**Hand-over after the visit: three-phase fuse switch for busbar boards**

The customer builds distribution panels with touch-protected busbar boards. He needs a fuse switch disconnector that plugs onto the board and feeds one three-phase load through three size 000 knife fuses (IEC 60269-2), sold without fuses. We expect 40,000 a year.

**Ratings, IEC 60947-3**
- 125 A at 400 V, AC-22B; 80 A at 690 V, AC-21B; infrequent switching.
- 80 kA prospective fault current with fuses fitted.
- Between phases, 8 mm clearance and 10 mm creepage.
- Fuses lose up to 9 W each. Terminals may rise 70 K.

**Board (fixed)**
- Cover 2.2 mm thick, 160 mm high. Slots 15 mm long at 4.5 mm pitch, with 2 mm copper webs between them and 12 mm free depth.
- Three bars at 42 mm centres; latch openings in two rows 150 mm apart.
- We get eleven pitches: 49.5 mm. Other devices stand hard against both sides.

**Room and mass**
- At most 200 mm high, 100 mm in front of the board when shut, and 0.6 kg without fuses.

**Use**
- Indoor panel, operated from the front by one hand with no more than 120 N.
- Fuses changed without tools; each fuse's voltage checked with a probe while the switch stays shut.
- On and off a dead board without tools.
- Finger-safe to IP20 from the front when shut, when open, and while fuses are being changed.
- Arc gas must not blow at the operator.
- Bare copper conductors from below, 2.5 to 50 mm², or a 10 x 10 mm bar.

**Our side**
We are a low-voltage switchgear maker with a toolroom, presses, moulding, welding, assembly and a test bay. Suppliers cover castings, turned and milled parts, extrusions, springs, rubber, sheet metal, plating, heat treatment and fasteners.

**Design reasoning**

**Three fuses in eleven pitches**

The width settles the layout. A size 000 body is 21 mm wide, so three abreast need 63 mm before any wall, and I have 49.5. Three in a column need 3 x 78.5 = 235 mm, and I have 200. Two side by side with one above take 42 mm and 157 mm. I put the lower pair 11.75 mm either side of the middle and the single fuse above them. The body becomes 49.5 x 174.5 mm.

The lower bodies reach 22.25 mm from the middle, so nothing of the drive can pass beside them. Beside the upper fuse there is room for a lever arm on each flank. I therefore set the lower fuses 14.3 mm further forward than the upper one. The handle's pivot and the terminals fit behind them, and the front is stepped.

**Getting all six blades out together**

The fuse blades can be the moving contacts, which breaks each pole twice and needs no separate switch contacts. The usual way is a lid hinged at the bottom. Even with the hinge 25 mm below the body, which uses up the 200 mm, the lowest contact is 46 mm from it and the highest 188 mm. The lowest would open at a quarter of the speed. I want a carrier that moves straight out.

Force decides the drive. Each jaw leaf presses the blade with an estimated 78 N. Twelve leaves x 78 N x 0.3 friction = 281 N, far over the 120 N allowed for a straight pull. So a stirrup handle drives the carrier through two links. I reckon with 300 N. With the handle shut, the link's line passes 31.3 mm from the pivot and the hand pushes 102 mm above it: 300 x 31.3 / 102 = 92 N. A swing of 46 degrees moves the carrier 25 mm, which leaves 10 mm between blade and jaw at each break. Two tongues close to the links' line guide the carrier and are still about 27 mm deep in their channels when it is open.

For fuse changing, the whole front has to come away with no room at the sides. The handle's 9 mm journals carry a flat that leaves them 6.3 mm high. Fully open, the flat lines up with a 6.8 mm gate in each bearing, and handle, links and carrier pull straight out. More than a few degrees short of that, the journals are too high for the gates. Forks and a sprung catch hold each fuse by its lugs. A clear window slides 8 mm to bring six probe holes over the lugs.

**Copper from bar to cable**

At 125 A I aim for about 3.5 A/mm², which is 36 mm². The tracks are silvered ETP copper, 12 x 3 mm in the middle. The outer supply tracks can be only 9.2 mm wide, so they are 4 mm thick. Pads under the jaws have about 30 mm² and the terminal tails 29.4 mm², 4.3 A/mm². Doubling the section would add about 300 mm x 36 mm² x 8.9 g/cm³ = 0.1 kg, a sixth of all the mass allowed.

The jaws are CuCr1Zr, 8 x 1.8 mm a leaf, each backed by a steel spring. Riveting them on would cost section: a 4 mm hole leaves 18 mm² of the pad, 6.9 A/mm². I laser-weld them instead. The plug contacts are beryllium copper with six fingers that grip the 2 mm web. They have 20 mm², 6.3 A/mm², and rely on the bar for cooling.

Bare conductors from 2.5 to 50 mm² call for a box terminal. A folded steel frame with a 10.4 x 10.3 mm mouth is drawn forward by an M6 screw and squeezes the conductor against the track's tail. Three frames in one row would stand 1.7 mm apart, too little for the creepage. I set the middle one 22.2 mm higher, which leaves 10.2 mm between the rows.

**Arc, gas and phase walls**

The break furthest from the other poles gets a chute of three steel plates. There is no room for more at the waist, where the three fuses meet. The chutes' gas leaves by the top corners and at the lower end, away from the user. Walls part the poles, and at the waist a shield winds round the end of the middle blade. Slots in both flanks are meant to help let out the fuses' 27 W, but the lower ones face the neighbours across only 0.3 to 0.6 mm. The front's slope has none, as gas from the waist would blow through them at the operator.

**Mouldings, strip and assembly**

At 40,000 a year, moulds and progressive dies are justified. Base, housing, carrier, board latch, chute cheeks, handle and links are injection moulded in PA6-GF30 V0, mostly with 1.5 mm walls and 0.5 degree draft. A thermoset would be stiff and arc-resistant, but too brittle for the housing's snap legs. They are 1.2 mm thick and bend 0.8 mm over 12.9 mm: 1.5 x 1.2 x 0.8 / 12.9² = 0.9 % strain. The window is PC V0.

Tracks run through progressive dies, with inside bend radii of 0.8 thickness. Jaws, plug contacts, jaw springs and terminal frames are formed on a multi-slide. Arc plates are blanked and link pins cold-headed. I buy the three M6 x 14 set screws and three 2.9 x 9.5 tapping screws.

On the board, two fixed hooks go in below and the unit swings in until two sprung hooks catch above. A button in the top wall, 16 x 10 mm, frees them with 2 mm of travel.

The order of assembly:
1. Latch and its two springs into the base.
2. Tracks, with jaws and plug contacts welded on and springs and terminals fitted, into their channels.
3. Chutes into the housing from behind, window onto the carrier, carrier into the housing, handle onto its bearings.
4. This front onto the base until its four legs snap in, then three screws from the rear.
5. Links onto their trunnions, and four pins pressed in.

**Check against the note**

The changes called for under hand force, conductors, switching, gas and IP20 are not yet in the model that follows, and all five hold up its release.

- Width 49.5 mm: the nominal size uses all eleven pitches, so the moulding tolerance must lie below it; to be measured on the first mouldings. Height 174.5 mm against 200: met. Depth in front of the board 86 mm against 100: met.
- Mass about 0.42 kg as drawn, with 0.52 specified, against 0.6: met.
- Three size 000 fuses: they fit at nominal size, with 0.2 mm between the widest lower body and the wall beside it. The moulding tolerance can use that up and has still to be worked out. The bays are for 21 mm bodies only.
- Board fit: the contacts reach 10 mm in, against 12. Grip and latching are to be tested on a board.
- On and off the board without tools: a fingertip on the button is meant to be enough. The latch springs' force and the pull that frees the contacts have to be worked out, then tested with the latching.
- Hand force: 92 N by calculation with the handle shut, without guide friction and detents. About 19 degrees open, where the blades enter the jaws, a straight push has less leverage and needs 300 x 32.5 / 78 = 125 N, just over the limit; a push along the bar's arc needs 300 x 32.5 / 117 = 83 N. The force to spread the jaws as the blades enter comes on top. A straight push **misses** the limit, so the arms must be longer, within the 25.5 mm of height left. The spreading force has to be worked out first; if the height runs out, the jaws must grip less and will run warmer. To be tested.
- Fuse change without tools or side room: met. Probing while shut: met, through the six window holes.
- Conductors to 50 mm² or a 10 x 10 bar: the mouth takes them. At 4 Nm the screw presses with about 4000 / (0.2 x 6) = 3300 N, and a round conductor across the frame's 1.6 mm floor bends it to about 3300 x 12 / 8 / 5.1 = 970 MPa, several times the yield of DC01. Clamping is **missed**: the floor must be thicker or of stronger steel.
- Clearance 8 mm, creepage 10 mm: I estimate 9.6 and 10. Creepage has no margin; both are to be measured with dummy fuses.
- Terminal rise 70 K: to be tested with neighbours on both sides. The plug contacts are the warmest suspects.
- AC-22B at 400 V and AC-21B at 690 V: to be tested. Only one break per pole has a chute, and with the largest fuse the gap from its end plate to the jaw is only about 3 mm. Open, the two breaks then isolate by only 2 x 3 = 6 mm, less than the 8 mm asked between phases, so isolation is **missed**: the carrier needs a longer stroke, still to be worked out, at the cost of guide depth.
- 80 kA with fuses: to be tested.
- Gas away from the operator: the chutes' vents are placed for it, and the front's slope is closed, as it lies near the waist, where the breaks have no chute. That comes at some cost in cooling; to be tested. The two 1 mm slits beside the window's spring tongues still lie over openings in the carrier's front and could let gas out at the operator, so those openings must be closed.
- IP20 shut and open: to be tested with the finger. IP20 during a fuse change: **missed**. With the carrier out, the hoods keep off a 12 mm ball, but a tapered test finger can enter the 6.8 mm blade slots. The housing needs sprung shutters that close the slots as the blades leave; their room has to be worked out, and they add to the hand force.
- 40,000 a year: the processes suit it.

design.py (build123d, millimetres) builds the pieces and their assembly, and ends with product, the parts list, where each made piece names the folder of its shop programs. Its other words: bodies: what moves as one, the first standing still; joins: how the copies of a body hold; joints: a tree, each at 0 in the pose drawn; holds_by: the pair that keeps a setting, or hand, or load; stops: copies that meet at the end of a range; loops: pins that close a linkage; couples: gears, screws, belts and cables; followers: pushed along until they touch; springs: their two ends; order: each copy with the way it comes from, and how far; show: about six seconds of the product at work; stands: false if it is held, hung or bolted down; mounted: what a wall, door or bench holds; comes_out: pulls right out; window: a spring in windows of both bodies; part_of: the larger machine; limbs: a latch, tab or flap that bends as part of its piece; yearly: how many are made in a year; spec: the ratings, loads, sizes and flows of such a product; turn: leaves its place by turning; tools: tool points with their payload. Part 1 of 2:

FILE: design.py
"""Three-pole NH000 fuse switch disconnector for a busbar board, 125 A, 690 V, as sold without fuses."""
from functools import cache
from math import asin, degrees, radians, sqrt, tan

from build123d import *

# A depth d runs forward from the board's face (d = -y). Front outlines are (x, z), side outlines (d, z).
WIDTH, HEIGHT, PLUG_DEPTH = 49.5, 174.5, 10
HALF = WIDTH / 2
WALL, PLAY, DRAFT = 1.5, 0.2, 0.5
LEAN = tan(radians(DRAFT))
FRONT = Plane.XZ
SIDE = Plane(origin=(0, 0, 0), x_dir=(0, -1, 0), z_dir=(-1, 0, 0))

# Fuses, IEC 60269-2 size 000: blades 6 x 15, clips 56.5 +-1.5 apart, lugs 45 +-1.5 inside and 49 +-1.5 outside
FUSE_X, LOWER_Z, UPPER_Z, LOWER_BLADE, UPPER_BLADE = 11.75, 54, 130, 38.3, 24
FUSES = [(-FUSE_X, LOWER_Z, LOWER_BLADE), (0, UPPER_Z, UPPER_BLADE), (FUSE_X, LOWER_Z, LOWER_BLADE)]
CLIPS_APART, BODY_ROOM, BLADE_ROOM, BLADE_SLOT, HOOD_RISE, FUNNEL = 57.5, 54.6, 80.8, 6.8, 17, 0.9
LUG_NECK, LUG_HEAD, FORK_RISE, FORK_T = 6, 10, 35, 1.7
FORKS = [(20.5, 22.2, 25), (-27.5, -26, -20.8)]  # root, seat and tip, from the fuse's middle away from the waist
CATCH_ROOT, CATCH_TIP, CATCH_T, CATCH_NOSE, CATCH_RISE = 36, 25, 1, 0.9, (38.7, 43.7)

# Mouldings
BASE_D, FOOT_H, PANEL_D, PANEL_Z, CHIN_D, PIER_Z = 17.5, 8.5, 25, 31, 65.5, 150
FLANK, TOP_Z, TOP_R, WAIST_Z, RIM_D, CHEEK_Z = 19.2, 173.5, 5, (LOWER_Z + UPPER_Z) / 2, 56.5, 56
SHOULDER_D, SHOULDER_Z, NOSE, NOSE_Z = 75, 87.7, 22.5, 76
FACE_LOW, FACE_UP, SLOPE_Z = 84.3, 70.8, (83, 108)
SPINE, BAY, BARRIER, WELL_Z = 4.5, 7.3, 1.05, 85.5
BARRIER_TONGUES = [(18.5, 41.5), (69, 87.8)]  # they pass through the deck beside the fuses' end plates
SHIELD_D, SHIELD_Z, WAIST_WALL = 74.5, (88.1, 96), 1.7  # the wall between the phases at the waist
GUIDE_X, GUIDE_Z, GUIDE_D, GUIDE_PLAY, GUIDE_FLANGE, GUARD_Z = 14.9, (96.9, 106.9), 69, 0.1, 6.5, (116, 127, 138)
LAP_X, LAP_Z, LAP_D = (22.25, 24.05), (21.3, 35.9), 70.5  # the base laps behind the side panels beside the fuses' end plates
LIP = [(8, 19), (15.5, 11.7)]
FLUTE_PITCH, UPPER_VENTS, LOWER_VENTS = 2.3, (25.3, 12, (108.5, 155.5), (117, 147)), (35.8, 14, (36, 83), (47.8, 67.5))
GAS_VENT_D, DIMPLE_Z = [21 + 3.45 * i for i in range(10)], 71.5
GRIP_RIB_Z, BAR_GROOVE_Z = [24.6 + 3.1 * i for i in range(4)], [162.1 + 2.7 * i for i in range(4)]
WINDOW_TOP, SKIRT_Z, WINDOW_SLIDE = 165, 77.5, 8
SKIRT_TOE = [(SHOULDER_D, 26), (76.2, 18, 79.5, 11), (SHOULDER_D, 11)]
PROBES = [(0, 99.5), (0, 145.5)] + [(s * FUSE_X, z) for s in (-1, 1) for z in (21.3, 68.3)]
RUNNER_Z, RUNNER_L, RUNNER_D, RUNNER_SLOT = (20, 62), 5, (77.7, 79.5), (77.5, 79.65)
CLICK_SLIT, CLICK_ROOT, CLICK_Z, CLICK_X, CLICK = (9.5, 10.5), 151, 163, 13.55, 0.7  # the window's detent

# Slider-crank
PIVOT, HUB_R, SWING, CHEEK, BEARING_Z = (22.5, 63), 6, 46, (17.85, 19.3), 69.3
JOURNAL, JOURNAL_FLAT, JOURNAL_END = 9, 1.8, 15.5
REAR_EYE, FRONT_EYE, EYE_R, EYE_BORE = (14.5, 94.5), (63.2, 93.2), 7.2, 7
LINK_BACK_R, LINK_BELLY_R, ARM_EDGE = 56, 41, [(39.8, 130.5), (28, 107.5), (27, 88)]
ARM_IN, ARM_STEP, ARM_OUT, BAR_D = 19, 21.9, 24.2, (74, 84)
LINK_IN, LINK_OUT, TRUNNION_END = ARM_STEP + PLAY / 2, 24.4, 23.6
LINK_HOLE, SHUT_HOLE, OPEN_HOLE, DETENT = (33.2, 100.3), (63.3, 161.5), (32.8, 145.8), 3.5
PIN_SHANK, PIN_HEAD, PIN_BORE, PIN_GRIP, PIN_TOP, PIN_TIGHT = 4, 8.2, 2.6, 3.8, 0.8, 0.04
STUD_RISE, STUD_BITE, PIP_TOP, DETENT_ROOT, DETENT_W, DETENT_SLIT = 0.9, 0.5, 20, 148.5, 5, 0.8

TRACK_T, TRACK_R, SIDE_T, SIDE_R = 3, 2.4, 4, 3.2
JAW_T, JAW_R, JAW_W, JAW_DROP, PAD = 1.8, 1.5, 8, 10, 10
MID, HIGH = UPPER_BLADE - JAW_DROP, LOWER_BLADE - JAW_DROP
UPPER_DECK, LOWER_DECK = MID + 0.1, HIGH + 0.3
JAW_OUT = (CLIPS_APART + JAW_W) / 2
JAWS = [(x, z + s * JAW_OUT, d - JAW_DROP) for x, z, d in FUSES for s in (1, -1)]
CLIP_T, CLIP_R, CLIP_W = 0.7, 2.8, 6
PLUG_T, PLUG_R, PLUG_W, PLUG_SLIT = 1, 2, 12, 1
PLUG_FINGER = (PLUG_W - 2 * PLUG_SLIT) / 3
PARTITION, CHANNEL, RISER_D, TRACK_END = (7, 8.3), (8.5, 17.7), 19, 15.5

# Each pole has an arc chute before the jaw that is furthest from the other poles; heights count from the jaw's foot
CHUTES = [(*JAWS[1], -1), (*JAWS[2], 1), (*JAWS[5], -1)]
CHUTE_FOOT, CHUTE_TOP, CHUTE_WALL = -6, 34, 1
PLATE_T, PLATE_W, PLATE_SLOT, PLATE_YOKE, PLATE_TAB, PLATE_RISES = 0.8, 13.4, 7.4, 1.5, 4, (26.6, 29.2, 31.8)
CHUTE_X = (PLATE_W + CHUTE_WALL) / 2

# Busbar board: slots at a pitch of 4.5
PITCH, BOARD_Z, BAR_CENTRES, LATCH_ROWS, BOARD_SKIN, RIB_L = 4.5, 94.5, 42, 150, 2.2, 14.6
PLUGS = [(-3 * PITCH, BOARD_Z - BAR_CENTRES), (0, BOARD_Z + BAR_CENTRES), (3 * PITCH, BOARD_Z)]
HOOK_X, HOOK_W, HOOK_T, HOOK_L, BARB = 3.5 * PITCH, 2.4, 3, 6, 1.5
HOOK_Z, LATCH_Z = (BOARD_Z + s * LATCH_ROWS / 2 - HOOK_T / 2 for s in (-1, 1))
LATCH_TRAVEL, BUTTON, BUTTON_D = 2, 8, 11.7
SPRING_OD, SPRING_WIRE, SPRING_L, SPRING_X, SPRING_D = 5, 0.5, 9.5, 11.5, 4.1
SPRING_Z = LATCH_Z + HOOK_T - SPRING_L

# Box terminals for 2.5 to 50 mm2 or a bar 10 x 10, staggered for creepage; the frame closes onto the track's tail
TERMINAL_X, TERMINAL_Z, MIDDLE_Z, CABLE_D = 15.3, 37.8, 60, 16.1
TERMINALS = [(-TERMINAL_X, TERMINAL_Z), (0, MIDDLE_Z), (TERMINAL_X, TERMINAL_Z)]
FRAME_W, FRAME_L, FRAME_T, FRAME_R, MOUTH, TAIL, SKIN = 13.6, 12, 1.6, 0.8, 10.3, 9.8, 0.8
FLOOR_D = SKIN + FRAME_T
SCREW, SCREW_L, TAIL_D = 6, 14, FLOOR_D + MOUTH + TRACK_T / 2
CLAMP_TRAVEL = MOUTH - PLAY
FIXINGS, FIXING_SEAT = [(-14, 122, UPPER_DECK), (14, 122, UPPER_DECK), (12.3, 51.5, LOWER_DECK)], (3, 5)
INNER_SNAP_Z, OUTER_SNAP_Z, SNAP_T, SNAP_BARB, SNAP_D = (31, 43), (20, 24), 1.2, 0.8, CABLE_D - 0.4
SNAPS = [(6, INNER_SNAP_Z), (LAP_X[0] - SNAP_BARB, OUTER_SNAP_Z)]


def mirrored(half):
    """A symmetric run of points from its right half."""
    return [(-p[0], *p[1:]) for p in half[::-1]] + half


def rect(u0, u1, v0, v1, r=0):
    return [(u0, v0, r), (u1, v0, r), (u1, v1, r), (u0, v1, r)]


def about(u, v, wide, high, r=0):
    return rect(u - wide / 2, u + wide / 2, v - high / 2, v + high / 2, r)


def disc(u, v, across):
    r = across / 2
    return [(u + r, v), (u, v + r, u - r, v), (u, v - r, u + r, v)]


def turned(point, centre, angle):
    return tuple((Vector(point) - centre).rotate(Axis.Z, angle) + centre)[:2]


def outline(points):
    """A face through corners (u, v), rounded corners (u, v, r) or arcs (through u, v, to u, v)."""
    with BuildSketch() as sketch:
        with BuildLine():
            if all(len(p) < 4 for p in points):
                FilletPolyline([p[:2] for p in points], radius=[sum(p[2:]) for p in points], close=True)
            else:
                for a, b in zip(points, points[1:] + points[:1]):
                    if len(b) == 4:
                        ThreePointArc(a[-2:], b[:2], b[2:])
                    elif a[-2:] != b:
                        Line(a[-2:], b)
        make_face()
    face = sketch.face()
    return face if face.normal_at().Z > 0 else -face


def pad(points, start, end, mode=Mode.ADD, on=FRONT, draft=DRAFT, pair=False):
    """Extrudes an outline from start to end, narrowing by the draft; pair repeats it on the other side."""
    solid = Solid.extrude(outline(points), (0, 0, abs(end - start)))
    if draft:
        solid = solid.draft(solid.faces().filter_by(Plane.XY, reverse=True), Plane.XY, draft)
    solid = on.offset(start) * (solid if end > start else solid.mirror(Plane.XY))
    return solid if mode == Mode.PRIVATE else add([solid, solid.mirror(Plane.YZ)] if pair else solid, mode=mode)


def pocket(points, mouth, floor, **how):
    return pad(points, mouth, floor, Mode.SUBTRACT, **how)


def across(points, mode, half=WIDTH):
    """Extrudes a side outline from flank to flank."""
    return pad(points, -half, half, mode, SIDE, 0)


def flank(x, d):
    """The drafted left flank that lies x from the middle at depth d."""
    return Plane(origin=(-x - d * LEAN, 0, 0), x_dir=(LEAN, -1, 0), z_dir=(-1, -LEAN, 0))


def slots(plane, depths, z0, z1, wide, deep):
    """Upright slots in both flanks."""
    with BuildSketch(plane.offset(0.2)) as sketch:
        with Locations([(d, (z0 + z1) / 2) for d in depths]):
            SlotOverall(z1 - z0, wide, rotation=90)
    mirror(extrude(sketch.sketch, -deep - 0.2, mode=Mode.PRIVATE), Plane.YZ, mode=Mode.SUBTRACT)
    extrude(sketch.sketch, -deep - 0.2, mode=Mode.SUBTRACT)


def vents(plane, first, count, fluted, opened):
    """A field of flutes, every second one open over its middle."""
    depths = [first + i * FLUTE_PITCH for i in range(count)]
    slots(plane, depths, *fluted, 1.2, 0.35)
    slots(plane, depths[1:12:2], *opened, 1.7, WALL + 0.4)


def behind_face(lift=0):
    """All that lies behind the carrier's stepped front."""
    return [(0, 0), (FACE_LOW + lift, 0), (FACE_LOW + lift, SLOPE_Z[0], 15), (FACE_UP + lift, SLOPE_Z[1], 15), (FACE_UP + lift, HEIGHT), (0, HEIGHT)]


def arch(half, z0, z1, r):
    return mirrored([(half, z0), (half, z1, r)])


# Where the linkage stands when open: the link then lies in the recess of its arm
LINK_L = (Vector(FRONT_EYE) - REAR_EYE).length
OPEN_EYE = turned(REAR_EYE, PIVOT, -SWING)
STROKE = OPEN_EYE[0] + sqrt(LINK_L**2 - (FRONT_EYE[1] - OPEN_EYE[1]) ** 2) - FRONT_EYE[0]
FOLD = SWING + degrees(asin((FRONT_EYE[1] - OPEN_EYE[1]) / LINK_L) - asin((FRONT_EYE[1] - REAR_EYE[1]) / LINK_L))
NEST, STUD = (turned(p, REAR_EYE, FOLD) for p in (FRONT_EYE, LINK_HOLE))
OPEN_PIP = tuple(Vector(turned(OPEN_HOLE, PIVOT, -SWING)) - (STROKE, 0))[:2]


@cache
def cable_mouths():
    """Openings in the base's lower end for the cables and the arc gas; they run on under the ledges and ribs"""
    floor = PLAY - FLOOR_D
    with BuildPart() as mouths:
        pad(rect(TERMINAL_X - 6.8, 22.9, -CABLE_D, floor), -1, OUTER_SNAP_Z[1], on=Plane.XY, pair=True)
        for x, z in ((HOOK_X - 2, 13), (PARTITION[1], HOOK_Z + 0.5)):
            pocket(rect(x, HOOK_X + 2, z, PANEL_Z), 0, BASE_D, draft=0, pair=True)
        pad(rect(-7.25, 7.25, -CABLE_D, floor), -1, INNER_SNAP_Z[1], on=Plane.XY, draft=DRAFT / 2)
        for x, _ in TERMINALS:  # a fin keeps a finger out, and is broken off for cables over 10 thick
            pocket(rect(x - SKIN / 2, x + SKIN / 2, -BASE_D, -FLOOR_D - MOUTH), -1, INNER_SNAP_Z[1], on=Plane.XY, draft=0)
        for d in GAS_VENT_D[4:8]:
            pad(about(21, -d, 2.8, 1.8, 0.5), -1, 11, on=Plane.XY, pair=True)
    return mouths.part


@cache
def rear_openings():
    """Pockets and slots in the base's rear face"""
    with BuildPart() as openings:
        pad(rect(FLANK + 0.4, HALF - WALL, PIER_Z + WALL, HEIGHT - WALL), 0, BASE_D - WALL, pair=True)
        for x, z in PLUGS:
            pad(about(x, z, 7.6, PLUG_W + 2 * PLAY), 0, WALL, draft=0)
        pad(rect(HOOK_X - 1.4, HOOK_X + 1.4, LATCH_Z - LATCH_TRAVEL, LATCH_Z + HOOK_T), 0, WALL, draft=0, pair=True)
        for x, z, _ in FIXINGS:
            pad(disc(x, z, 6.3), 0, FIXING_SEAT[0])
        pad(rect(-BUTTON - 0.3, BUTTON + 0.3, HEIGHT - 2, HEIGHT + 1), 0, BUTTON_D + PLAY)
        across([(0, HOOK_Z - PLAY), (0.8, HOOK_Z - 3.5), (0, HOOK_Z - 7)], Mode.ADD)  # clears the board's edge while the unit swings in
    return openings.part


def bearing():
    """Base and housing each hold half of the handle's bearings"""
    pocket(disc(*PIVOT, JOURNAL + PLAY), JOURNAL_END - 0.3, FLANK + 1, on=SIDE, draft=0, pair=True)


def make_base():
    with BuildPart() as base:
        pad(rect(-HALF, HALF, 0, HEIGHT, 0.8), 0, BASE_D)
        pad(rect(-HALF, HALF, FOOT_H - PLAY, WAIST_Z, 0.8), 0, CHIN_D)
        pocket(rect(-22.95, 22.95, FOOT_H + 1.8, TOP_Z), CHIN_D, WALL)
        across([(CHIN_D + 1, 26), (CHIN_D, 27.3), (64.3, 30.1, 61.5, PANEL_Z), (29, PANEL_Z + 0.3), (26.2, 32.5, PANEL_D, 35.3), (PANEL_D, 79.5),
                (23.8, 82.3, 21, 83.4), (15, 83.5), (7.2, 87.5, 4.5, 96), (8.2, 123.5, BASE_D, PIER_Z), (CHIN_D + 1, PIER_Z)], Mode.SUBTRACT)
        # Inner walls of the channels in which the arms swing, and the shoulders above them
        pad(rect(CHEEK[0], HALF - WALL, CHEEK_Z - 0.5, PIVOT[1] - 2.5), 1, PIVOT[0], pair=True)  # cradles behind the arms' hubs
        pocket(rect(CHEEK[1], 22.2, CHEEK_Z + 0.9, PIVOT[1] - 3.9), PIVOT[0], WALL, pair=True)
        pocket(disc(*PIVOT, 2 * HUB_R + PLAY), FLANK - 0.5, ARM_STEP + 0.5, on=SIDE, draft=0, pair=True)
        pad(rect(*CHEEK, CHEEK_Z, BEARING_Z), 1, PIVOT[0], pair=True)
        bearing()
        pad(rect(*CHEEK, CHEEK_Z, TOP_Z), 1, UPPER_DECK, pair=True)
        pad(rect(FLANK - 1, HALF - 1, PIER_Z, TOP_Z), 1, BASE_D, pair=True)
        pad(rect(FLANK, HALF - PLAY, HEIGHT - 5, HEIGHT - PLAY, 0.7), BASE_D, BASE_D + 0.5, pair=True)
        pocket(rect(-FLANK - PLAY, FLANK + PLAY, WAIST_Z, HEIGHT + 1), BASE_D + 1, UPPER_DECK)
        # Phase walls, terminal pockets, and floors that lead the cables level into the frames
        pad(rect(*PARTITION, FOOT_H + 1, 108), 1, UPPER_DECK, pair=True)
        pad(rect(*PARTITION, FOOT_H + 1, WAIST_Z - 1.2), 1, RISER_D - 0.3, pair=True)
        pad(rect(*PARTITION, INNER_SNAP_Z[0] - 0.8, LOWER_Z + 28.6), 1, LOWER_DECK, pair=True)
        for x, span in SNAPS:
            pad([(x, 1 - CABLE_D), (x, -CABLE_D - 1), (x + 1.4, -CABLE_D - 4), (x + 1.4, 1 - CABLE_D)], *span, on=Plane.XY, draft=0, pair=True)
        under = FLOOR_D + MOUTH
        for x, z in TERMINALS:
            near, far = z - FRAME_L / 2 - PLAY, z + FRAME_L / 2 + PLAY
            pad(rect(x - 7.5, x + 7.5, FOOT_H, near), 1, FLOOR_D + 0.05, draft=0)
            for s in (-1, 1):
                pad(about(x + s * 6.55, near - 0.8, 2.5, 1.6), 1, under + 6)
            pad(rect(x - 7.8, x + 7.8, far, far + 2.3), 1, under)
            pocket(about(x, z, FRAME_W + 0.3, FRAME_L + 0.3), WALL, SKIN, draft=0)
            if x:
                pad(rect(x - 7.8, x + 7.8, far + 1, far + 2.3), 1, LOWER_DECK)
        for top, d in ((CHEEK_Z, PANEL_D + 6), (LAP_Z[1] - GUIDE_PLAY, LAP_D)):
            pad(rect(*LAP_X, LAP_Z[0] + 0.6, top), 1, d, pair=True)
        # Supports of the tracks and arc chutes, a wall over the top jaw's foot, and cups for the latch springs
        top_jaw = JAWS[2][1]
        for z in (WAIST_Z - 0.5, top_jaw - 5):
            pad(about(0, z, 15.6, WALL), 1, MID - TRACK_T)
        pad(about(CHUTE_X, top_jaw, WALL, 10), 1, MID + CHUTE_FOOT, pair=True)
        for wide, d in ((17.6, MID), (15.8, MID + 5)):
            pad(about(0, top_jaw + 5.1, wide, WALL), 1, d)
        chute_seats = [(s * CHUTE_X, OUTER_SNAP_Z[0] - PLAY, CHUTE_FOOT) for s in (-1, 1)]
        for u, end, rise in ((0, TRACK_END - 0.1, 0), (0, HOOK_Z, -TRACK_T), *chute_seats):
            pad(rect(FUSE_X + u - WALL / 2, FUSE_X + u + WALL / 2, FOOT_H + 1, end), CABLE_D - 1, HIGH + rise, pair=True)
        cup = mirrored([(2.7, 0), (2.7, 3.5), (4.2, 3.5), (4.2, -WALL)])
        pad([(SPRING_X + u, SPRING_Z + v) for u, v in cup], 1, SPRING_D + 3, pair=True)
        for x, z, d in FIXINGS:
            pad(disc(x, z, 9), 1, FIXING_SEAT[1])
            pocket(disc(x, z, 3.2), *FIXING_SEAT, draft=0)
        # Guard ribs and fixed hooks for the board
        for _, z in PLUGS:  # their upper edges slope, so that the unit swings in about the fixed hooks
            pad(about(1.5 * PITCH, z, 2, RIB_L), 0, -PLUG_DEPTH, pair=True)
            across([(0, z + RIB_L / 2), (-PLUG_DEPTH, z + RIB_L / 2), (-PLUG_DEPTH, z + RIB_L / 2 - 1.2)], Mode.SUBTRACT)
        pad(rect(HOOK_X - HOOK_W / 2, HOOK_X + HOOK_W / 2, HOOK_Z, HOOK_Z + HOOK_T), 0, -HOOK_L, pair=True)
        pad([(-BOARD_SKIN, HOOK_Z + 1), (-BOARD_SKIN, HOOK_Z - BARB), (-BOARD_SKIN - 0.6, HOOK_Z - BARB), (0.3 - HOOK_L, HOOK_Z + 0.2)],
            HOOK_X - 1.1, HOOK_X + 1.1, on=SIDE, draft=0, pair=True)
        pocket(hook_window(), FLOOR_D + 1, 0, draft=0, pair=True)
        add([cable_mouths(), rear_openings()], mode=Mode.SUBTRACT)
    return base.part


def hook_window():
    return rect(HOOK_X - 1.5, HOOK_X + 1.5, HOOK_Z - BARB - 0.5, HOOK_Z + 0.05)


def outward(x, z, s, points):
    """An outline about the fuse or jaw at x, z, drawn upward (s = 1) or downward (s = -1)."""
    return [(x + u, z + s * v, *r) for u, v, *r in points]


@cache
def jaw_rooms():
    """The rooms under the six hoods; behind each chute's plates the gas leaves sideways to the vents"""
    near, half, end = -JAW_W / 2 - 0.4, CHUTE_X + 0.95, TOP_Z - 1.3 - JAWS[2][1]
    below, above, z0, z1 = WAIST_Z - WAIST_WALL / 2, WAIST_Z + WAIST_WALL / 2, SHIELD_Z[0] + 1.35, SHIELD_Z[1] - 1.2
    with BuildPart() as rooms:
        x0, x1, x2, z = 4.9, 8, FLANK - 1, JAWS[0][1] + near
        pad([(x0, z), (x2, z), (x2, z1), (x1, z1), (x1, below), (x0, below)], UPPER_DECK, RIM_D - WALL, pair=True)
        pad(mirrored([(3.55, z0), (3.55, above), (6.6, above), (6.6, JAWS[3][1] - near)]), UPPER_DECK, UPPER_BLADE + HOOD_RISE)
        for (x, z, d, s), deck in zip(CHUTES[1:], (UPPER_DECK, LOWER_DECK)):
            seat = [(half, near), (half, -near), (CHUTE_X, -near)] if x else [(half, near)]  # the lower chutes' cheeks rest on shoulders
            vent = [(seat[-1][0], end - 3.5), (half + 3, end - 3.5), (half + 3, end + bool(x))]
            room = [*mirrored(seat), *vent, (-CHUTE_X, end + 1)] if x else mirrored(seat + vent)
            pad(outward(x, z, s, room), deck, d + CHUTE_TOP + 0.1, pair=bool(x))
    return rooms.part


def upper_bay():
    return pad(arch(FLANK - 1.65, SHIELD_Z[1], TOP_Z - 1.45, TOP_R - 1.6), RIM_D, UPPER_DECK + WALL, Mode.PRIVATE)


def boss_core():
    return pad(disc(*FIXINGS[2][:2], 3.8), LOWER_DECK + WALL, UPPER_DECK + WALL, Mode.PRIVATE)


def blade_slot(x, z, d, s, top):
    """Half of a fuse's slot, with a funnel in the hood's roof"""
    w, long = BLADE_SLOT / 2, BLADE_ROOM / 2
    pocket(outward(x, z, s, rect(-w, w, 0, long)), top, d - 1)
    if top != RIM_D:
        long += FUNNEL
    elif not x:
        top = SHIELD_D + 0.3
    pocket(outward(x, z, s, rect(-w - FUNNEL, w + FUNNEL, 0, long)), top, top - 1.4, draft=35)


def make_housing():
    deck, hood, side = LOWER_DECK + WALL, BODY_ROOM / 2, FLANK - (LOWER_DECK - UPPER_DECK) * LEAN
    (z0, z1), below, above = SHIELD_Z, WAIST_Z - WAIST_WALL / 2, WAIST_Z + WAIST_WALL / 2
    wide, roof = CHUTE_X + 2.3, CHUTE_TOP + 2
    with BuildPart() as housing:
        pad(arch(FLANK, below - 0.6, TOP_Z, TOP_R), UPPER_DECK, RIM_D)
        pocket(rect(-HALF, HALF, 0, below), UPPER_DECK, LOWER_DECK)
        add(upper_bay(), mode=Mode.SUBTRACT)
        vents(flank(FLANK, UPPER_DECK), *UPPER_VENTS)
        with BuildSketch(SIDE.offset(FLANK)):
            with Locations([(d, TOP_Z - TOP_R / 2) for d in GAS_VENT_D]):
                SlotOverall(10.5, 1.6, rotation=90)
        gas_vents = extrude(amount=-3.8, taper=1, mode=Mode.PRIVATE)
        add([gas_vents, gas_vents.mirror(Plane.YZ)], mode=Mode.SUBTRACT)
        # Deck over the terminals, and a hood over each jaw that keeps a 12 mm ball off it
        pad(mirrored([(LAP_X[0], 11), (LAP_X[0], CHEEK_Z), (side, CHEEK_Z), (side, WAIST_Z)]), LOWER_DECK, deck)
        pad(rect(FUSE_X - wide, FUSE_X + wide, 11, LOWER_Z - hood), LOWER_DECK, HIGH + roof, pair=True)
        pad(rect(3.4, side, LOWER_Z + hood, WAIST_Z), LOWER_DECK, RIM_D, pair=True)
        pad(rect(-8, 8, WAIST_Z, UPPER_Z - hood), UPPER_DECK, UPPER_BLADE + HOOD_RISE + WALL)
        pad(rect(-wide, wide, UPPER_Z + hood, TOP_Z - 1), UPPER_DECK, MID + roof)
        # The shield winds round the middle blade's end and stands 11 beyond it when the switch is open
        for d in (UPPER_DECK, RIM_D):
            pad(rect(-5, 5, z0, WAIST_Z), LOWER_DECK, d)
        pocket(rect(-5.7, 5.7, above, z1 + 1), RIM_D, UPPER_BLADE + HOOD_RISE + WALL)
        pad(mirrored([(5.1, z0 + 0.3), (5.1, below), (7.3, below), (7.3, z1 - WALL), (17, z1 - WALL), (17, z1), (5.7, z1), (5.7, above),
                      (BLADE_SLOT / 2, above), (BLADE_SLOT / 2, z0 + WALL)]), RIM_D, SHIELD_D)
        # Ribs between which the carrier's tongues run, close to the links' line
        for x, d in ((FLANK - 1, RIM_D), (FLANK - 1.7, GUIDE_D)):
            for span in ((z1 - 1.2, GUIDE_Z[0]), (GUIDE_Z[1], GUIDE_Z[1] + 2.5)):
                pad(rect(GUIDE_X - 1.8, x, *span), UPPER_DECK, d, pair=True)
        # The lower ribs are flanged above and below, as they take the hand's force at the open stop
        pad(rect(GUIDE_X - 2.6, GUIDE_X - PLAY, z1 - 1.2, GUIDE_Z[0] + GUIDE_FLANGE), UPPER_DECK, GUIDE_D, pair=True)
        pad(rect(FUSE_X + BLADE_SLOT / 2 + FUNNEL, FLANK - 2.1, z0 + 0.3, z1), RIM_D, GUIDE_D, pair=True)
        # Bearings, with a gate that passes the flatted journal only when the handle is fully open
        pad(rect(CHEEK[0], FLANK, BEARING_Z, WAIST_Z - 0.5), LOWER_DECK, UPPER_DECK, pair=True)
        pad(rect(JOURNAL_END - 1.6, FLANK, CHEEK_Z, BEARING_Z + 1), LOWER_DECK, PIVOT[0], pair=True)
        bearing()
        pocket(rect(JOURNAL_END - 0.3, HALF, PIVOT[1] - JOURNAL / 2 - 0.3, PIVOT[1] + JOURNAL_FLAT + PLAY), deck, PIVOT[0], draft=0, pair=True)
        pocket(rect(JOURNAL_END - 1.1, HALF, PIVOT[1] - JOURNAL / 2 - 1.1, PIVOT[1] + JOURNAL_FLAT + 1.1), deck, deck - 1.3, draft=35, pair=True)
        add(jaw_rooms(), mode=Mode.SUBTRACT)
        for (x, z, d), (_, _, foot, s) in zip(FUSES, CHUTES):
            blade_slot(x, z, d, s, foot + roof)
            blade_slot(x, z, d, -s, RIM_D)
        pad(rect(-14, 14, TOP_Z - 1.3, TOP_Z - 0.5), UPPER_DECK, BUTTON_D + PLAY, draft=0)  # laps under the base's top wall for creepage
        # Fins that guide the middle cable, part the outer poles and hold the tracks down
        for span in ((INNER_SNAP_Z[1] + 2, MIDDLE_Z - FRAME_L / 2 - 0.5), (MIDDLE_Z + FRAME_L / 2 + 0.5, z0 + 1)):
            pad(rect(3, 4.3, *span), LOWER_DECK, TAIL_D + TRACK_T / 2 + 0.05, pair=True)
        for (x, z), d in zip(PLUGS, (LOWER_DECK, UPPER_DECK, UPPER_DECK)):
            pad(about(0.8 * x, z + 3.2, WALL, 5), d, WALL + (SIDE_T if x else TRACK_T) + 0.05)
        pad(about(FUSE_X, LOWER_Z - hood - 0.4, PAD, 1.2), LOWER_DECK, HIGH - 0.1, pair=True)
        for span in BARRIER_TONGUES:
            pocket(rect(-0.9, 0.9, *span), deck, LOWER_DECK, draft=0)
        # A spring leg on either side of each lowest jaw hooks under a ledge of the base and takes the jaw's pull
        for x, span in SNAPS:
            leg, barb = x - SNAP_T, x + SNAP_BARB
            pad([(leg - PLAY, -LOWER_DECK), (leg, 2 - SNAP_D), (x - PLAY, 2 - SNAP_D), (barb, 0.5 - SNAP_D), (barb, -SNAP_D), (x - 0.05, -SNAP_D),
                 (x - PLAY, -LOWER_DECK)], *span, on=Plane.XY, draft=0, pair=True)
            pocket(rect(x - PLAY, barb + 0.1, *span), deck, LOWER_DECK, draft=0, pair=True)
        # Room for the rising terminal frames; the key holes keep the screws captive
        for x, z in TERMINALS:
            pocket(about(x, z, FRAME_W + 1, FRAME_L + 0.6), LOWER_DECK, deck - SKIN, draft=0)
            pocket(disc(x, z, SCREW + 0.3), deck - SKIN, deck, draft=45)
        for x, z, d in FIXINGS:
            pad(disc(x, z, 6.4), d, FIXING_SEAT[1])
            pocket(disc(x, z, 2.4), FIXING_SEAT[1], UPPER_DECK)
        add(boss_core(), mode=Mode.SUBTRACT)
    return housing.part


@cache
def carrier_room():
    """The hollow behind the carrier's front, without its ribs."""
    rear = RIM_D + PLAY
    with BuildPart() as room:
        pad(rect(-23.1, 23.1, FOOT_H + 2, SHOULDER_Z - 2.8), PANEL_D + PLAY, SHOULDER_D - WALL)
        pad(rect(-23.1, 23.1, FOOT_H + 2, WAIST_Z), PANEL_D + PLAY, rear)
        pad(arch(FLANK - 1.9, WELL_Z + WALL, TOP_Z - 1.8, TOP_R - 1.8), rear, FACE_LOW)
        pad(rect(1.9 - FLANK, FLANK - 1.9, NOSE_Z, WAIST_Z), rear, SHOULDER_D - WALL)
        pad(mirrored([(14, 11), (8, 19.3), (SPINE - 1.3, 19.3), (SPINE - 1.3, WAIST_Z)]), SHOULDER_D - WALL, FACE_LOW)
        across(behind_face(-WALL), Mode.INTERSECT)
    return room.part


@cache
def carrier_wells():
    """The openings through which the fuses are seen and probed."""
    with BuildPart() as wells:
        for points in ([(SPINE, 35.4, 1), (SPINE, 21, 1), (9, 21, 2), (16, 12.6, 2), (FLANK, 12.6, 1), (FLANK, 35.4, 1)],
                       rect(SPINE, FLANK, 37.3, 69.5, 1),
                       [(SPINE, 72), (FLANK, 72, 0.5), (FLANK, 74.5), (FLANK - 1.8, NOSE_Z), (FLANK - 1.8, WELL_Z, 0.5), (SPINE + 2, WELL_Z), (SPINE, WELL_Z - 3)]):
            pad(points, FACE_LOW, LOWER_BLADE + FORK_RISE, pair=True)
        for z0, z1 in ((104, 150.5), (152.1, UPPER_Z + CATCH_ROOT + 0.5)):
            pad(rect(-BAY, BAY, z0, z1, 0.5), SHOULDER_D, UPPER_BLADE + FORK_RISE)
        for x, z0, z1, d in ((0, 142.7, 151, UPPER_BLADE), (FUSE_X, 65.5, 70, LOWER_BLADE), (FUSE_X, 14, 24.1, LOWER_BLADE)):
            pocket(rect(x - 1.6, x + 1.6, z0, z1), d + FORK_RISE, FACE_LOW, pair=bool(x))  # a rib stays behind each shut probe hole
    return wells.part


def window_edge(z):
    """Half the width of the window's tapering neck."""
    return 16.5 - (z - 105) * 0.075


def fuse_holder(x, z, d):
    """The fuse slides toward the waist into two forks; seat and spring finger hold the same lug, whatever its length"""
    s, way, neck, head = -1 if x < 0 else 1, -1 if x else 1, LUG_NECK / 2 + PLAY, LUG_HEAD / 2 + PLAY
    for root, seat, tip in FORKS:
        fork = mirrored([(BAY + 0.3, root), (BAY + 0.3, tip), (neck, tip, 0.5), (neck, seat)])
        pad(outward(x, z, way, fork), d + FORK_RISE, d + FORK_RISE + FORK_T)
    finger = [(head, CATCH_TIP), (head + CATCH_T, CATCH_TIP), (head + CATCH_T, CATCH_ROOT, 0.4), (BAY + 0.3, CATCH_ROOT), (BAY + 0.3, CATCH_ROOT + WALL), (head, CATCH_ROOT + WALL)]
    pad(outward(x, z, way, [(s * u, *v) for u, *v in finger]), d + CATCH_RISE[0], d + CATCH_RISE[1], draft=0)
    nose = outward(d, z, way, rect(*CATCH_RISE, CATCH_TIP, CATCH_TIP + 2.2))  # its faces of 45 degrees let go at about 8 N
    pad(nose, -x - s * head, -x - s * (head - CATCH_NOSE), on=SIDE, draft=45)


def trunnions(place, root):
    """Moulded studs carry the links; the pins in their bores only keep the links on"""
    pad(disc(*place, EYE_BORE - 0.15), root, TRUNNION_END, on=SIDE, pair=True)
    pocket(disc(*place, PIN_SHANK - PIN_TIGHT), TRUNNION_END, ARM_IN, on=SIDE, draft=0, pair=True)


def make_carrier():
    rear, panel = RIM_D + PLAY, HALF - (PANEL_D + PLAY) * LEAN
    with BuildPart() as carrier:
        pad(rect(-panel, panel, FOOT_H, SHOULDER_Z + 0.3, 0.8), PANEL_D + PLAY, SHOULDER_D)
        across([(SHOULDER_D - 4, SHOULDER_Z), (SHOULDER_D + 0.1, SHOULDER_Z, 2.5), (SHOULDER_D + 0.1, NOSE_Z), (FACE_LOW, WAIST_Z)], Mode.SUBTRACT)
        pad(arch(FLANK - PLAY, NOSE_Z - 6, TOP_Z - 0.3, TOP_R - 0.3), rear, FACE_LOW + 1)
        across(behind_face(), Mode.INTERSECT)
        front = [f for f in carrier.faces() if f.normal_at().Y < -0.8 and abs(f.center().X) < 1 and f.center().Z > NOSE_Z - 6]
        fillet([e for f in front for e in f.edges() if abs(e.center().X) > 10 or e.center().Z > TOP_Z - 1], 1.8)
        # The nose on which the window slides, and the lip on which it rests
        pad(rect(-NOSE, NOSE, FOOT_H + 1, NOSE_Z), SHOULDER_D, FACE_LOW)
        for z in RUNNER_Z:
            pocket(rect(NOSE - 0.9, HALF, z - PLAY, z + RUNNER_L + WINDOW_SLIDE), *RUNNER_SLOT, draft=0, pair=True)
        z0, z1 = CLICK_Z + 0.1, CLICK_Z + WINDOW_SLIDE - 0.1  # the window's spring tongues click off either end of these cams
        pad([(CLICK_X, z0), (CLICK_X - CLICK, z0 + 1), (CLICK_X - CLICK, z1 - 1), (CLICK_X, z1), (CLICK_X + 1, z1), (CLICK_X + 1, z0)], FACE_UP, FACE_UP + WALL, pair=True)
        chin, lip = HALF - SHOULDER_D * LEAN, FACE_LOW + PLAY + WALL
        pad(mirrored([(chin, FOOT_H + 0.45, 0.8), (chin, LIP[1][1]), (*LIP[1], 6), (*LIP[0], 2)]), SHOULDER_D, lip)
        pocket([(NOSE + 0.1, 1.1 - FACE_LOW), (NOSE + 0.1, -FACE_LOW - 0.1), (NOSE - 1.1, -FACE_LOW - 0.1)], LIP[1][1], NOSE_Z, on=Plane.XY, draft=0, pair=True)
        pocket([(HALF, 3 - lip), (24.1, 3 - lip), (24.1, -lip - 0.05, 2.6), (21, -lip - 0.05), (21, -lip - 1), (HALF, -lip - 1)], FOOT_H, 12, on=Plane.XY, draft=0, pair=True)
        pocket([(-20, 5.5), (0, 10.3, 20, 5.5)], lip, lip - 6, draft=12)
        add(carrier_room(), mode=Mode.SUBTRACT)
        # The side panels follow the base's flanks and are notched for the links
        across([(0, 0), (CHIN_D + PLAY, 0), (CHIN_D + PLAY, PANEL_Z + 0.15, 4), (PANEL_D + PLAY, PANEL_Z + 0.5, 4), (PANEL_D + PLAY, SHOULDER_Z - 0.4, 2.5),
                (rear, SHOULDER_Z), (rear, WAIST_Z), (0, WAIST_Z)], Mode.SUBTRACT)
        pocket(disc(*FRONT_EYE, 2 * EYE_R + 1.2), HALF, FLANK - PLAY, on=SIDE, pair=True)
        for top, d in ((CHEEK_Z + 0.5, PANEL_D + 6), (LAP_Z[1], LAP_D)):  # rebate for the base's lap
            pocket(rect(FLANK, LAP_X[1] - 0.12, LAP_Z[0], top), PANEL_D, d + PLAY, pair=True)
        vents(flank(HALF, 0), *LOWER_VENTS)
        # Wall between the lower fuses and frame of the upper bay
        end = BARRIER_TONGUES[1][1]
        pad(rect(-BARRIER, BARRIER, 10.65, end), FACE_LOW - 5, LOWER_DECK + WALL + 0.3)
        across([(FACE_LOW - 5, 10.65), (FACE_LOW - 1, 10.65), (FACE_LOW - 1, SLOPE_Z[0]), (FACE_LOW - 3.5, end), (FACE_LOW - 5, end)], Mode.ADD, BARRIER)
        pocket(rect(-2, 2, FOOT_H, 11.8), PANEL_D, CHIN_D + PLAY)
        for z0, z1 in BARRIER_TONGUES:
            pad(rect(-BARRIER, BARRIER, z0, z1), FACE_LOW - 5, PANEL_D)
        pad(rect(-BAY - 1.3, BAY + 1.3, 102.3, UPPER_Z + CATCH_ROOT + 1.8), FACE_UP, UPPER_BLADE + FORK_RISE)
        across([(FACE_UP, 102.3), (FACE_UP + 2.5, 102.3), (FACE_UP, SLOPE_Z[1])], Mode.ADD, BAY + 1.3)
        # Guide tongues with pointed ends, 27 in their channels when open; ribs keep a finger out of the gap at the rim
        (z0, z1), root, tip = GUIDE_Z, FACE_UP + 7, UPPER_DECK + 2
        flare = (root - UPPER_DECK) * LEAN - GUIDE_PLAY
        tongue = pad(rect(GUIDE_X + 0.1, FLANK - 1.6, z0 - flare, z1 + flare), root, tip, Mode.PRIVATE)
        tongue &= across([(root - WALL, z0 - 0.5), (FACE_UP, z1 + 0.5), (tip + 2.3, z1 + 0.5), (tip, z1 - 1), (tip, z0 + 1), (tip + 2.3, z0 - 0.5)], Mode.PRIVATE)
        add([tongue, tongue.mirror(Plane.YZ)])
        for z in GUARD_Z:
            pad(rect(15.4, FLANK - 1.7, z - 2, z + 2), FACE_UP - 1, RIM_D - STROKE - 4, pair=True)
        pad(rect(13, 14.8, 146, 165), FACE_UP - 1, RIM_D - STROKE, pair=True)
        pad(rect(3.8, 5.3, UPPER_Z + CATCH_ROOT + 1, TOP_Z - 1.65), FACE_UP - 1, MID + CHUTE_TOP + 2.3, pair=True)
        add(carrier_wells(), mode=Mode.SUBTRACT)
        for z0, z1 in ((104.5, 107.5), (116.5, 148.5), (150.2, 163)):
            pocket([(BAY + 1.4, z0), (window_edge(z0) - 0.6, z0), (window_edge(z1) - 0.6, z1), (BAY + 1.4, z1)], SHOULDER_D, FACE_UP - 2, draft=0, pair=True)
        for fuse in FUSES:
            fuse_holder(*fuse)
        # Trunnions for the links' front eyes, the dimple in the spine and the line across each flank
        trunnions(FRONT_EYE, FLANK - 1)
        pocket(disc(0, DIMPLE_Z, 5), FACE_LOW, FACE_LOW - 0.5, draft=30)
        pad(disc(0, DIMPLE_Z, 2), FACE_LOW - 0.5, FACE_LOW - 0.1, draft=30)
        pocket([(rear, 123.9), (63, 124.5, 69, 124.2), (69, 124.7), (63, 125, rear, 124.4)], FLANK, FLANK - 0.5, on=SIDE, draft=0, pair=True)
        # Shut, pips on spring tongues click 0.5 into the arms' holes
        (d, z), w = SHUT_HOLE, DETENT_W / 2
        slit = [(w, z + w), (w, DETENT_ROOT), (w + DETENT_SLIT, DETENT_ROOT), (w + DETENT_SLIT, z + w + DETENT_SLIT)]
        pocket([(d + u, v) for u, v in mirrored(slit)], FLANK, FLANK - 2.3, on=SIDE, draft=0, pair=True)
        pad(disc(d, z, DETENT + 0.7), FLANK - 0.35, ARM_IN + (BAR_D[1] - d) * LEAN + 0.5, on=SIDE, draft=48, pair=True)
        # Open, these pips lie in the arms' reliefs and steady the carrier when it is carried by the handle
        pad(disc(*OPEN_PIP, DETENT + 0.3), FLANK - 0.35, PIP_TOP, on=SIDE, draft=20, pair=True)
    return carrier.part


def make_window():
    inner, outer, side = FACE_LOW + PLAY, FACE_LOW + PLAY + WALL, HALF - SHOULDER_D * LEAN
    rear, foot = SHOULDER_D + PLAY, LIP[1][1] + 0.05
    with BuildPart() as window:
        across(behind_face(PLAY + WALL), Mode.ADD)
        across(behind_face(PLAY), Mode.SUBTRACT)
        pad(mirrored([(NOSE - 1, SKIRT_Z - 1), (NOSE - 1, SKIRT_Z + 3, 5), (18.2, 88, 15), (window_edge(105), 105), (window_edge(WINDOW_TOP), WINDOW_TOP)]),
            FACE_UP, outer + 1, Mode.INTERSECT, draft=0)
        pad(mirrored([(side - 0.1, -outer, 2.5), (side, -rear), (NOSE + 0.3, -rear), (NOSE + PLAY, -inner, 1.1)]), foot, SKIRT_Z, on=Plane.XY, draft=0)
        pocket(mirrored([(NOSE - 2, 0), (NOSE - 2, foot), (LIP[1][0] + 0.3, foot, 6), (LIP[0][0] + 0.1, LIP[0][1] + 0.25, 2)]), outer, inner, draft=0)
        across(SKIRT_TOE, Mode.SUBTRACT)
        for z in GRIP_RIB_Z:
            pad(about(side, z, 1.2, 1.2, 0.4), rear, outer - 1.8, pair=True)
        for z in RUNNER_Z:
            pad([(NOSE + 0.4, -RUNNER_D[0]), (NOSE - 0.7, 0.6 - RUNNER_D[1]), (NOSE - 0.7, -RUNNER_D[1]), (NOSE + 0.4, -RUNNER_D[1])],
                z, z + RUNNER_L, on=Plane.XY, draft=0, pair=True)
        # Two spring tongues behind the crossbar hold it at either end with about 10 N
        pocket(rect(*CLICK_SLIT, CLICK_ROOT, WINDOW_TOP + 1, 0.4), FACE_UP, outer, draft=0, pair=True)
        edge = window_edge(WINDOW_TOP)
        pad([(edge, 2 * CLICK_Z - WINDOW_TOP), (CLICK_X, CLICK_Z), (edge, WINDOW_TOP)], FACE_UP + PLAY, FACE_UP + PLAY + WALL, draft=0, pair=True)
        with BuildSketch(FRONT.offset(FACE_UP)):
            with Locations(PROBES):
                SlotOverall(5, 2.4, rotation=90)
        extrude(amount=outer - FACE_UP, mode=Mode.SUBTRACT)
    return window.part


BAR = [(BAR_D[0], 172.6), (BAR_D[1] - 0.5, 172.3), (BAR_D[1], 171.8), (BAR_D[1], 160.5), (79.5, 158), (77.5, 160.7)]


def link_edge(radius, side, grow=0):
    """Start, middle and end of the arc that touches both eyes above (side 1) or below (side -1)."""
    a, b, reach = Vector(REAR_EYE), Vector(FRONT_EYE), radius - side * EYE_R
    centre = (a + b) / 2 + (b - a).normalized().rotate(Axis.Z, -90) * sqrt(reach**2 - LINK_L**2 / 4)
    return [tuple(centre + (p - centre).normalized() * (radius + grow))[:2] for p in (a, (a + b) / 2, b)]


def between_arms():
    """The drafted room between the arms, with the reliefs in which the carrier's pips run"""
    d, z = OPEN_HOLE
    with BuildPart() as room:
        pad(mirrored([(ARM_IN + (BAR_D[1] - depth) * LEAN, -depth) for depth in (-HEIGHT, BAR_D[0] - 1)]), 0, 2 * HEIGHT, on=Plane.XY, draft=0)
        pad([(0, z + 2), (d + 0.7, z + 2), (d + 11.8, z - 3.9, d + 19.5, z - 11), (0, z - 11)], -2, 0, on=flank(PIP_TOP + 0.3, d), draft=0, pair=True)
    return room.part


# The journal's flat lies level when the handle is open: handle, links and carrier then lift out together
FLAT_HALF = sqrt((JOURNAL / 2) ** 2 - JOURNAL_FLAT**2)
JOURNAL_ARC = [turned(Vector(p) + PIVOT, PIVOT, SWING) for p in ((FLAT_HALF, JOURNAL_FLAT), (0, -JOURNAL / 2), (-FLAT_HALF, JOURNAL_FLAT))]


def make_handle():
    d, z = PIVOT
    with BuildPart() as handle:
        pad([*BAR, (69, 153, 66, 146), (63.8, 137), (67, 130.7), (65.7, 129.4), (58.6, 136.3), (50, 137.6), ARM_EDGE[0], (*ARM_EDGE[1], *ARM_EDGE[2]),
             (d + HUB_R, z), (d, z - HUB_R, d - 5.7, z - 1.9), (8.5, 84), (7, 96, 8.8, 109), (13.6, 130, 24, 148), (46, 163.7, *BAR[0])], ARM_IN, ARM_OUT, on=SIDE, pair=True)
        # Recess in which the link lies when open, its front eye being the stop, and two lightening pockets
        back = [turned(p, REAR_EYE, FOLD) for p in link_edge(LINK_BACK_R, 1, PLAY)]
        for points in (rect(0, 50, 50, 108.6), [back[0], (*back[1], *back[2]), (50, 100)]):
            pocket(points, ARM_OUT, ARM_STEP, on=SIDE, draft=0, pair=True)
        pocket(disc(*NEST, 2 * EYE_R + 0.08), ARM_OUT, ARM_IN, on=SIDE, pair=True)
        for points in ([(72, 169.8), (54, 165, 40, 158.3), (38.3, 155.5, 39.8, 152.5), (59, 139.9), (60.7, 139.5, 62, 140.6), (66, 152, 73.8, 161.5), (75, 166, 72, 169.8)],
                       [(33.5, 151.8), (31.7, 152.2, 30, 151), (21, 139, 16.2, 126.5), (17.4, 124.2, 20, 124.8), (32, 134.2, 47, 140.2), (51, 140.2)]):
            pocket(points, ARM_OUT, ARM_STEP - 0.5, on=SIDE, draft=0, pair=True)
        add(between_arms(), mode=Mode.SUBTRACT)
        across([*BAR, (BAR_D[0], 160.8)], Mode.ADD, ARM_IN)
        pocket(rect(-FLANK + 1, FLANK - 1, 162.6, 170.2, 1), BAR_D[0], BAR_D[1] - 2.7)
        for groove in BAR_GROOVE_Z:
            pocket(about(0, groove, 38, 1.3, 0.5), BAR_D[1], BAR_D[1] - 0.5, draft=20)
        for place in (SHUT_HOLE, OPEN_HOLE):
            pocket(disc(*place, DETENT), ARM_OUT, ARM_IN, on=SIDE, draft=0, pair=True)
        trunnions(REAR_EYE, ARM_STEP)
        a, b, c = JOURNAL_ARC
        pad([a, (*b, *c)], ARM_STEP - 1, JOURNAL_END, on=SIDE, draft=0, pair=True)
        pocket(disc(d + 1, z - 1, 2.5), ARM_STEP, FLANK + 0.5, on=SIDE, pair=True)
        pad(disc(*STUD, DETENT), ARM_STEP, ARM_STEP + STUD_RISE, on=SIDE, draft=45, pair=True)
        pocket([(60, 135.7), (64.9, 130.9), (65.5, 131.5), (60.6, 136.3)], ARM_OUT, ARM_OUT - 1, on=SIDE, pair=True)
    return handle.part


def stud_way():
    """The arm's stud runs along this groove and clicks over its shallow end into the link's hole"""
    out, top = (Vector(LINK_HOLE) - REAR_EYE).normalized() * (DETENT + 2 * PLAY) / 2, ARM_STEP + STUD_RISE
    with BuildPart() as groove:
        for start, floor in ((0, top - STUD_BITE), (7.5, top + 0.1)):
            near, far = ([turned(out * s + LINK_HOLE, REAR_EYE, a) for a in (start, 15, 30)] for s in (-1, 1))
            pad([near[0], (*near[1], *near[2]), far[2], (*far[1], *far[0])], LINK_IN, floor, on=SIDE, draft=0)
    return groove.part


def make_link_left():
    back, belly, (d, z) = link_edge(LINK_BACK_R, 1), link_edge(LINK_BELLY_R, -1), FRONT_EYE
    with BuildPart() as link:
        pad([back[0], (*back[1], *back[2]), (d + EYE_R, z, *belly[2]), (*belly[1], *belly[0]), (REAR_EYE[0] - EYE_R, REAR_EYE[1], *back[0])],
            LINK_IN, LINK_OUT, on=SIDE, draft=0)
        chamfer(link.faces().sort_by(Axis.X)[0].edges(), 0.4)
        pad(disc(*FRONT_EYE, 2 * EYE_R - 0.2), LINK_IN, FLANK, on=SIDE)
        add(stud_way(), mode=Mode.SUBTRACT)
        pocket(disc(*LINK_HOLE, DETENT), LINK_OUT, LINK_IN, on=SIDE, draft=0)
        for place, recess in ((REAR_EYE, 10), (FRONT_EYE, 9)):
            pocket(disc(*place, EYE_BORE), LINK_OUT, FLANK, on=SIDE, draft=0)
            pocket(disc(*place, recess), LINK_OUT, TRUNNION_END - 0.1, on=SIDE, draft=0)
    return link.part


def make_link_right():
    return make_link_left().mirror(Plane.YZ)


PIN = [(0, -PIN_GRIP), (PIN_SHANK / 2 - 0.3, -PIN_GRIP), (PIN_SHANK / 2, 0.3 - PIN_GRIP), (PIN_SHANK / 2, 0), (PIN_HEAD / 2, 0),
       (PIN_HEAD / 2, PIN_TOP - 0.2), (PIN_HEAD / 2 - 0.2, PIN_TOP), (PIN_BORE / 2 + 0.4, PIN_TOP), (PIN_BORE / 2, PIN_TOP - 0.4), (PIN_BORE / 2, -2), (0, -2)]


def make_link_pin():
    """Its head keeps a link on; the front eyes take the same pin as the rear ones"""
    with BuildPart() as pin:
        revolve(Plane.XZ * outline(PIN), Axis.Z)
    return pin.part

def make_board_latch():
    """Slides under the top wall; a fingertip on its flush button, 16 x 10, frees both hooks from the board"""
    out, inn, rear = HOOK_X + HOOK_W / 2, HOOK_X - HOOK_W / 2, -WALL - 0.1
    with BuildPart() as latch:
        pad(rect(-out - 0.6, out + 0.6, -BUTTON_D, rear), HOOK_T, HOOK_T + 1.8, on=Plane.XY)
        pad(rect(-BUTTON, BUTTON, -BUTTON_D, rear, 0.5), HOOK_T, HEIGHT - LATCH_Z, on=Plane.XY)
        pad(rect(inn, out, 1 - BUTTON_D, HOOK_L), HOOK_T, 0, on=Plane.XY, draft=0, pair=True)
        pad([(-BOARD_SKIN, HOOK_T), (-BOARD_SKIN, HOOK_T + BARB), (-BOARD_SKIN - 0.6, HOOK_T + BARB), (-HOOK_L, HOOK_T)], inn, out, on=SIDE, draft=0, pair=True)
        pad(rect(out - 0.9, out + 0.6, -BUTTON_D, rear), HOOK_T, -9, on=Plane.XY, pair=True)  # runners against tilting
        pad(disc(SPRING_X, -SPRING_D, 3.6), HOOK_T, 0, on=Plane.XY, draft=3, pair=True)
    return latch.part


def make_latch_spring():
    with BuildPart() as spring:
        with BuildSketch():
            Circle(SPRING_OD / 2)
            Circle(SPRING_OD / 2 - SPRING_WIRE, mode=Mode.SUBTRACT)
        extrude(amount=SPRING_L)
    return spring.part


# Bent strips: centre line, thickness and inside radius
JAW_END, CLIP_IN, WEB_Z, STEP_Z = JAW_OUT + JAW_W / 2, JAW_OUT - CLIP_W / 2 - 0.1, 76.5, 28.3
JAW = mirrored([(4.25, JAW_T / 2), (3.37, 20.5), (4.45, 24.6)]), JAW_T, JAW_R
JAW_SPRING = mirrored([(6.05, -5.1), (4.64, 19.2)]), CLIP_T, CLIP_R
PLUG_CONTACT = mirrored([(4.2, WALL - PLUG_T / 2), (1.12, -7.3), (2.1, 0.18 - PLUG_DEPTH)]), PLUG_T, PLUG_R
SIDE_LOW, SIDE_HIGH, LOW = WALL + SIDE_T / 2, HIGH - SIDE_T / 2, WALL + TRACK_T / 2
LOAD_MID, LOAD_HIGH = MID - TRACK_T / 2, HIGH - TRACK_T / 2
SUPPLY_LEFT = [(SIDE_LOW, PLUGS[0][1] - PLUG_W / 2), (SIDE_LOW, WEB_Z), (SIDE_HIGH, WEB_Z), (SIDE_HIGH, LOWER_Z + JAW_END)], SIDE_T, SIDE_R
SUPPLY_MIDDLE = [(LOW, PLUGS[1][1] - PLUG_W / 2), (LOW, 147), (LOAD_MID, 153), (LOAD_MID, UPPER_Z + JAW_END)], TRACK_T, TRACK_R
SUPPLY_RIGHT = [(SIDE_LOW, PLUGS[2][1] + PLUG_W / 2), *SUPPLY_LEFT[0][1:]], SIDE_T, SIDE_R
LOAD_SIDE = [(LOAD_HIGH, TRACK_END), (LOAD_HIGH, STEP_Z), (TAIL_D, STEP_Z), (TAIL_D, TERMINAL_Z + FRAME_L / 2 + 1.2)], TRACK_T, TRACK_R
LOAD_MIDDLE = [(TAIL_D, MIDDLE_Z - FRAME_L / 2 - 2), (TAIL_D, 71), (LOAD_MID, 78), (LOAD_MID, UPPER_Z - CLIPS_APART / 2)], TRACK_T, TRACK_R
FRAME_X, FRAME_FOOT, PLY = (FRAME_W - FRAME_T) / 2, SKIN + FRAME_T / 2, TAIL_D + (TRACK_T + FRAME_T) / 2 + PLAY
TOP_PLY = PLY + FRAME_T + 0.05
FRAME = [(-4.5, PLY), (FRAME_X, PLY), (FRAME_X, FRAME_FOOT), (-FRAME_X, FRAME_FOOT), (-FRAME_X, TOP_PLY), (FRAME_X, TOP_PLY)], FRAME_T, FRAME_R


def strip(form, w0, w1):
    """A bent strip with its centre line in XY and its width along Z."""
    points, thick, radius = form
    ways = [(Vector(b) - a).normalized() for a, b in zip(points, points[1:])]
    left, right = [], []
    for point, a, b in zip(points, ways[:1] + ways, ways + ways[-1:]):
        mitre, turn = (a + b).rotate(Axis.Z, 90) * (thick / 2 / (1 + a.dot(b))), a.cross(b).Z
        for skin, s in ((left, 1), (right, -1)):
            corner = mitre * s + point
            skin.append((corner.X, corner.Y, 0 if a is b else radius + thick * (turn * s < 0)))
    pad(left + right[::-1], w0, w1, on=Plane.XY, draft=0)


def notch(d0, d1, z0, z1, w0, w1):
    pocket(rect(d0, d1, z0, z1), w0, w1, on=Plane.XY, draft=0)
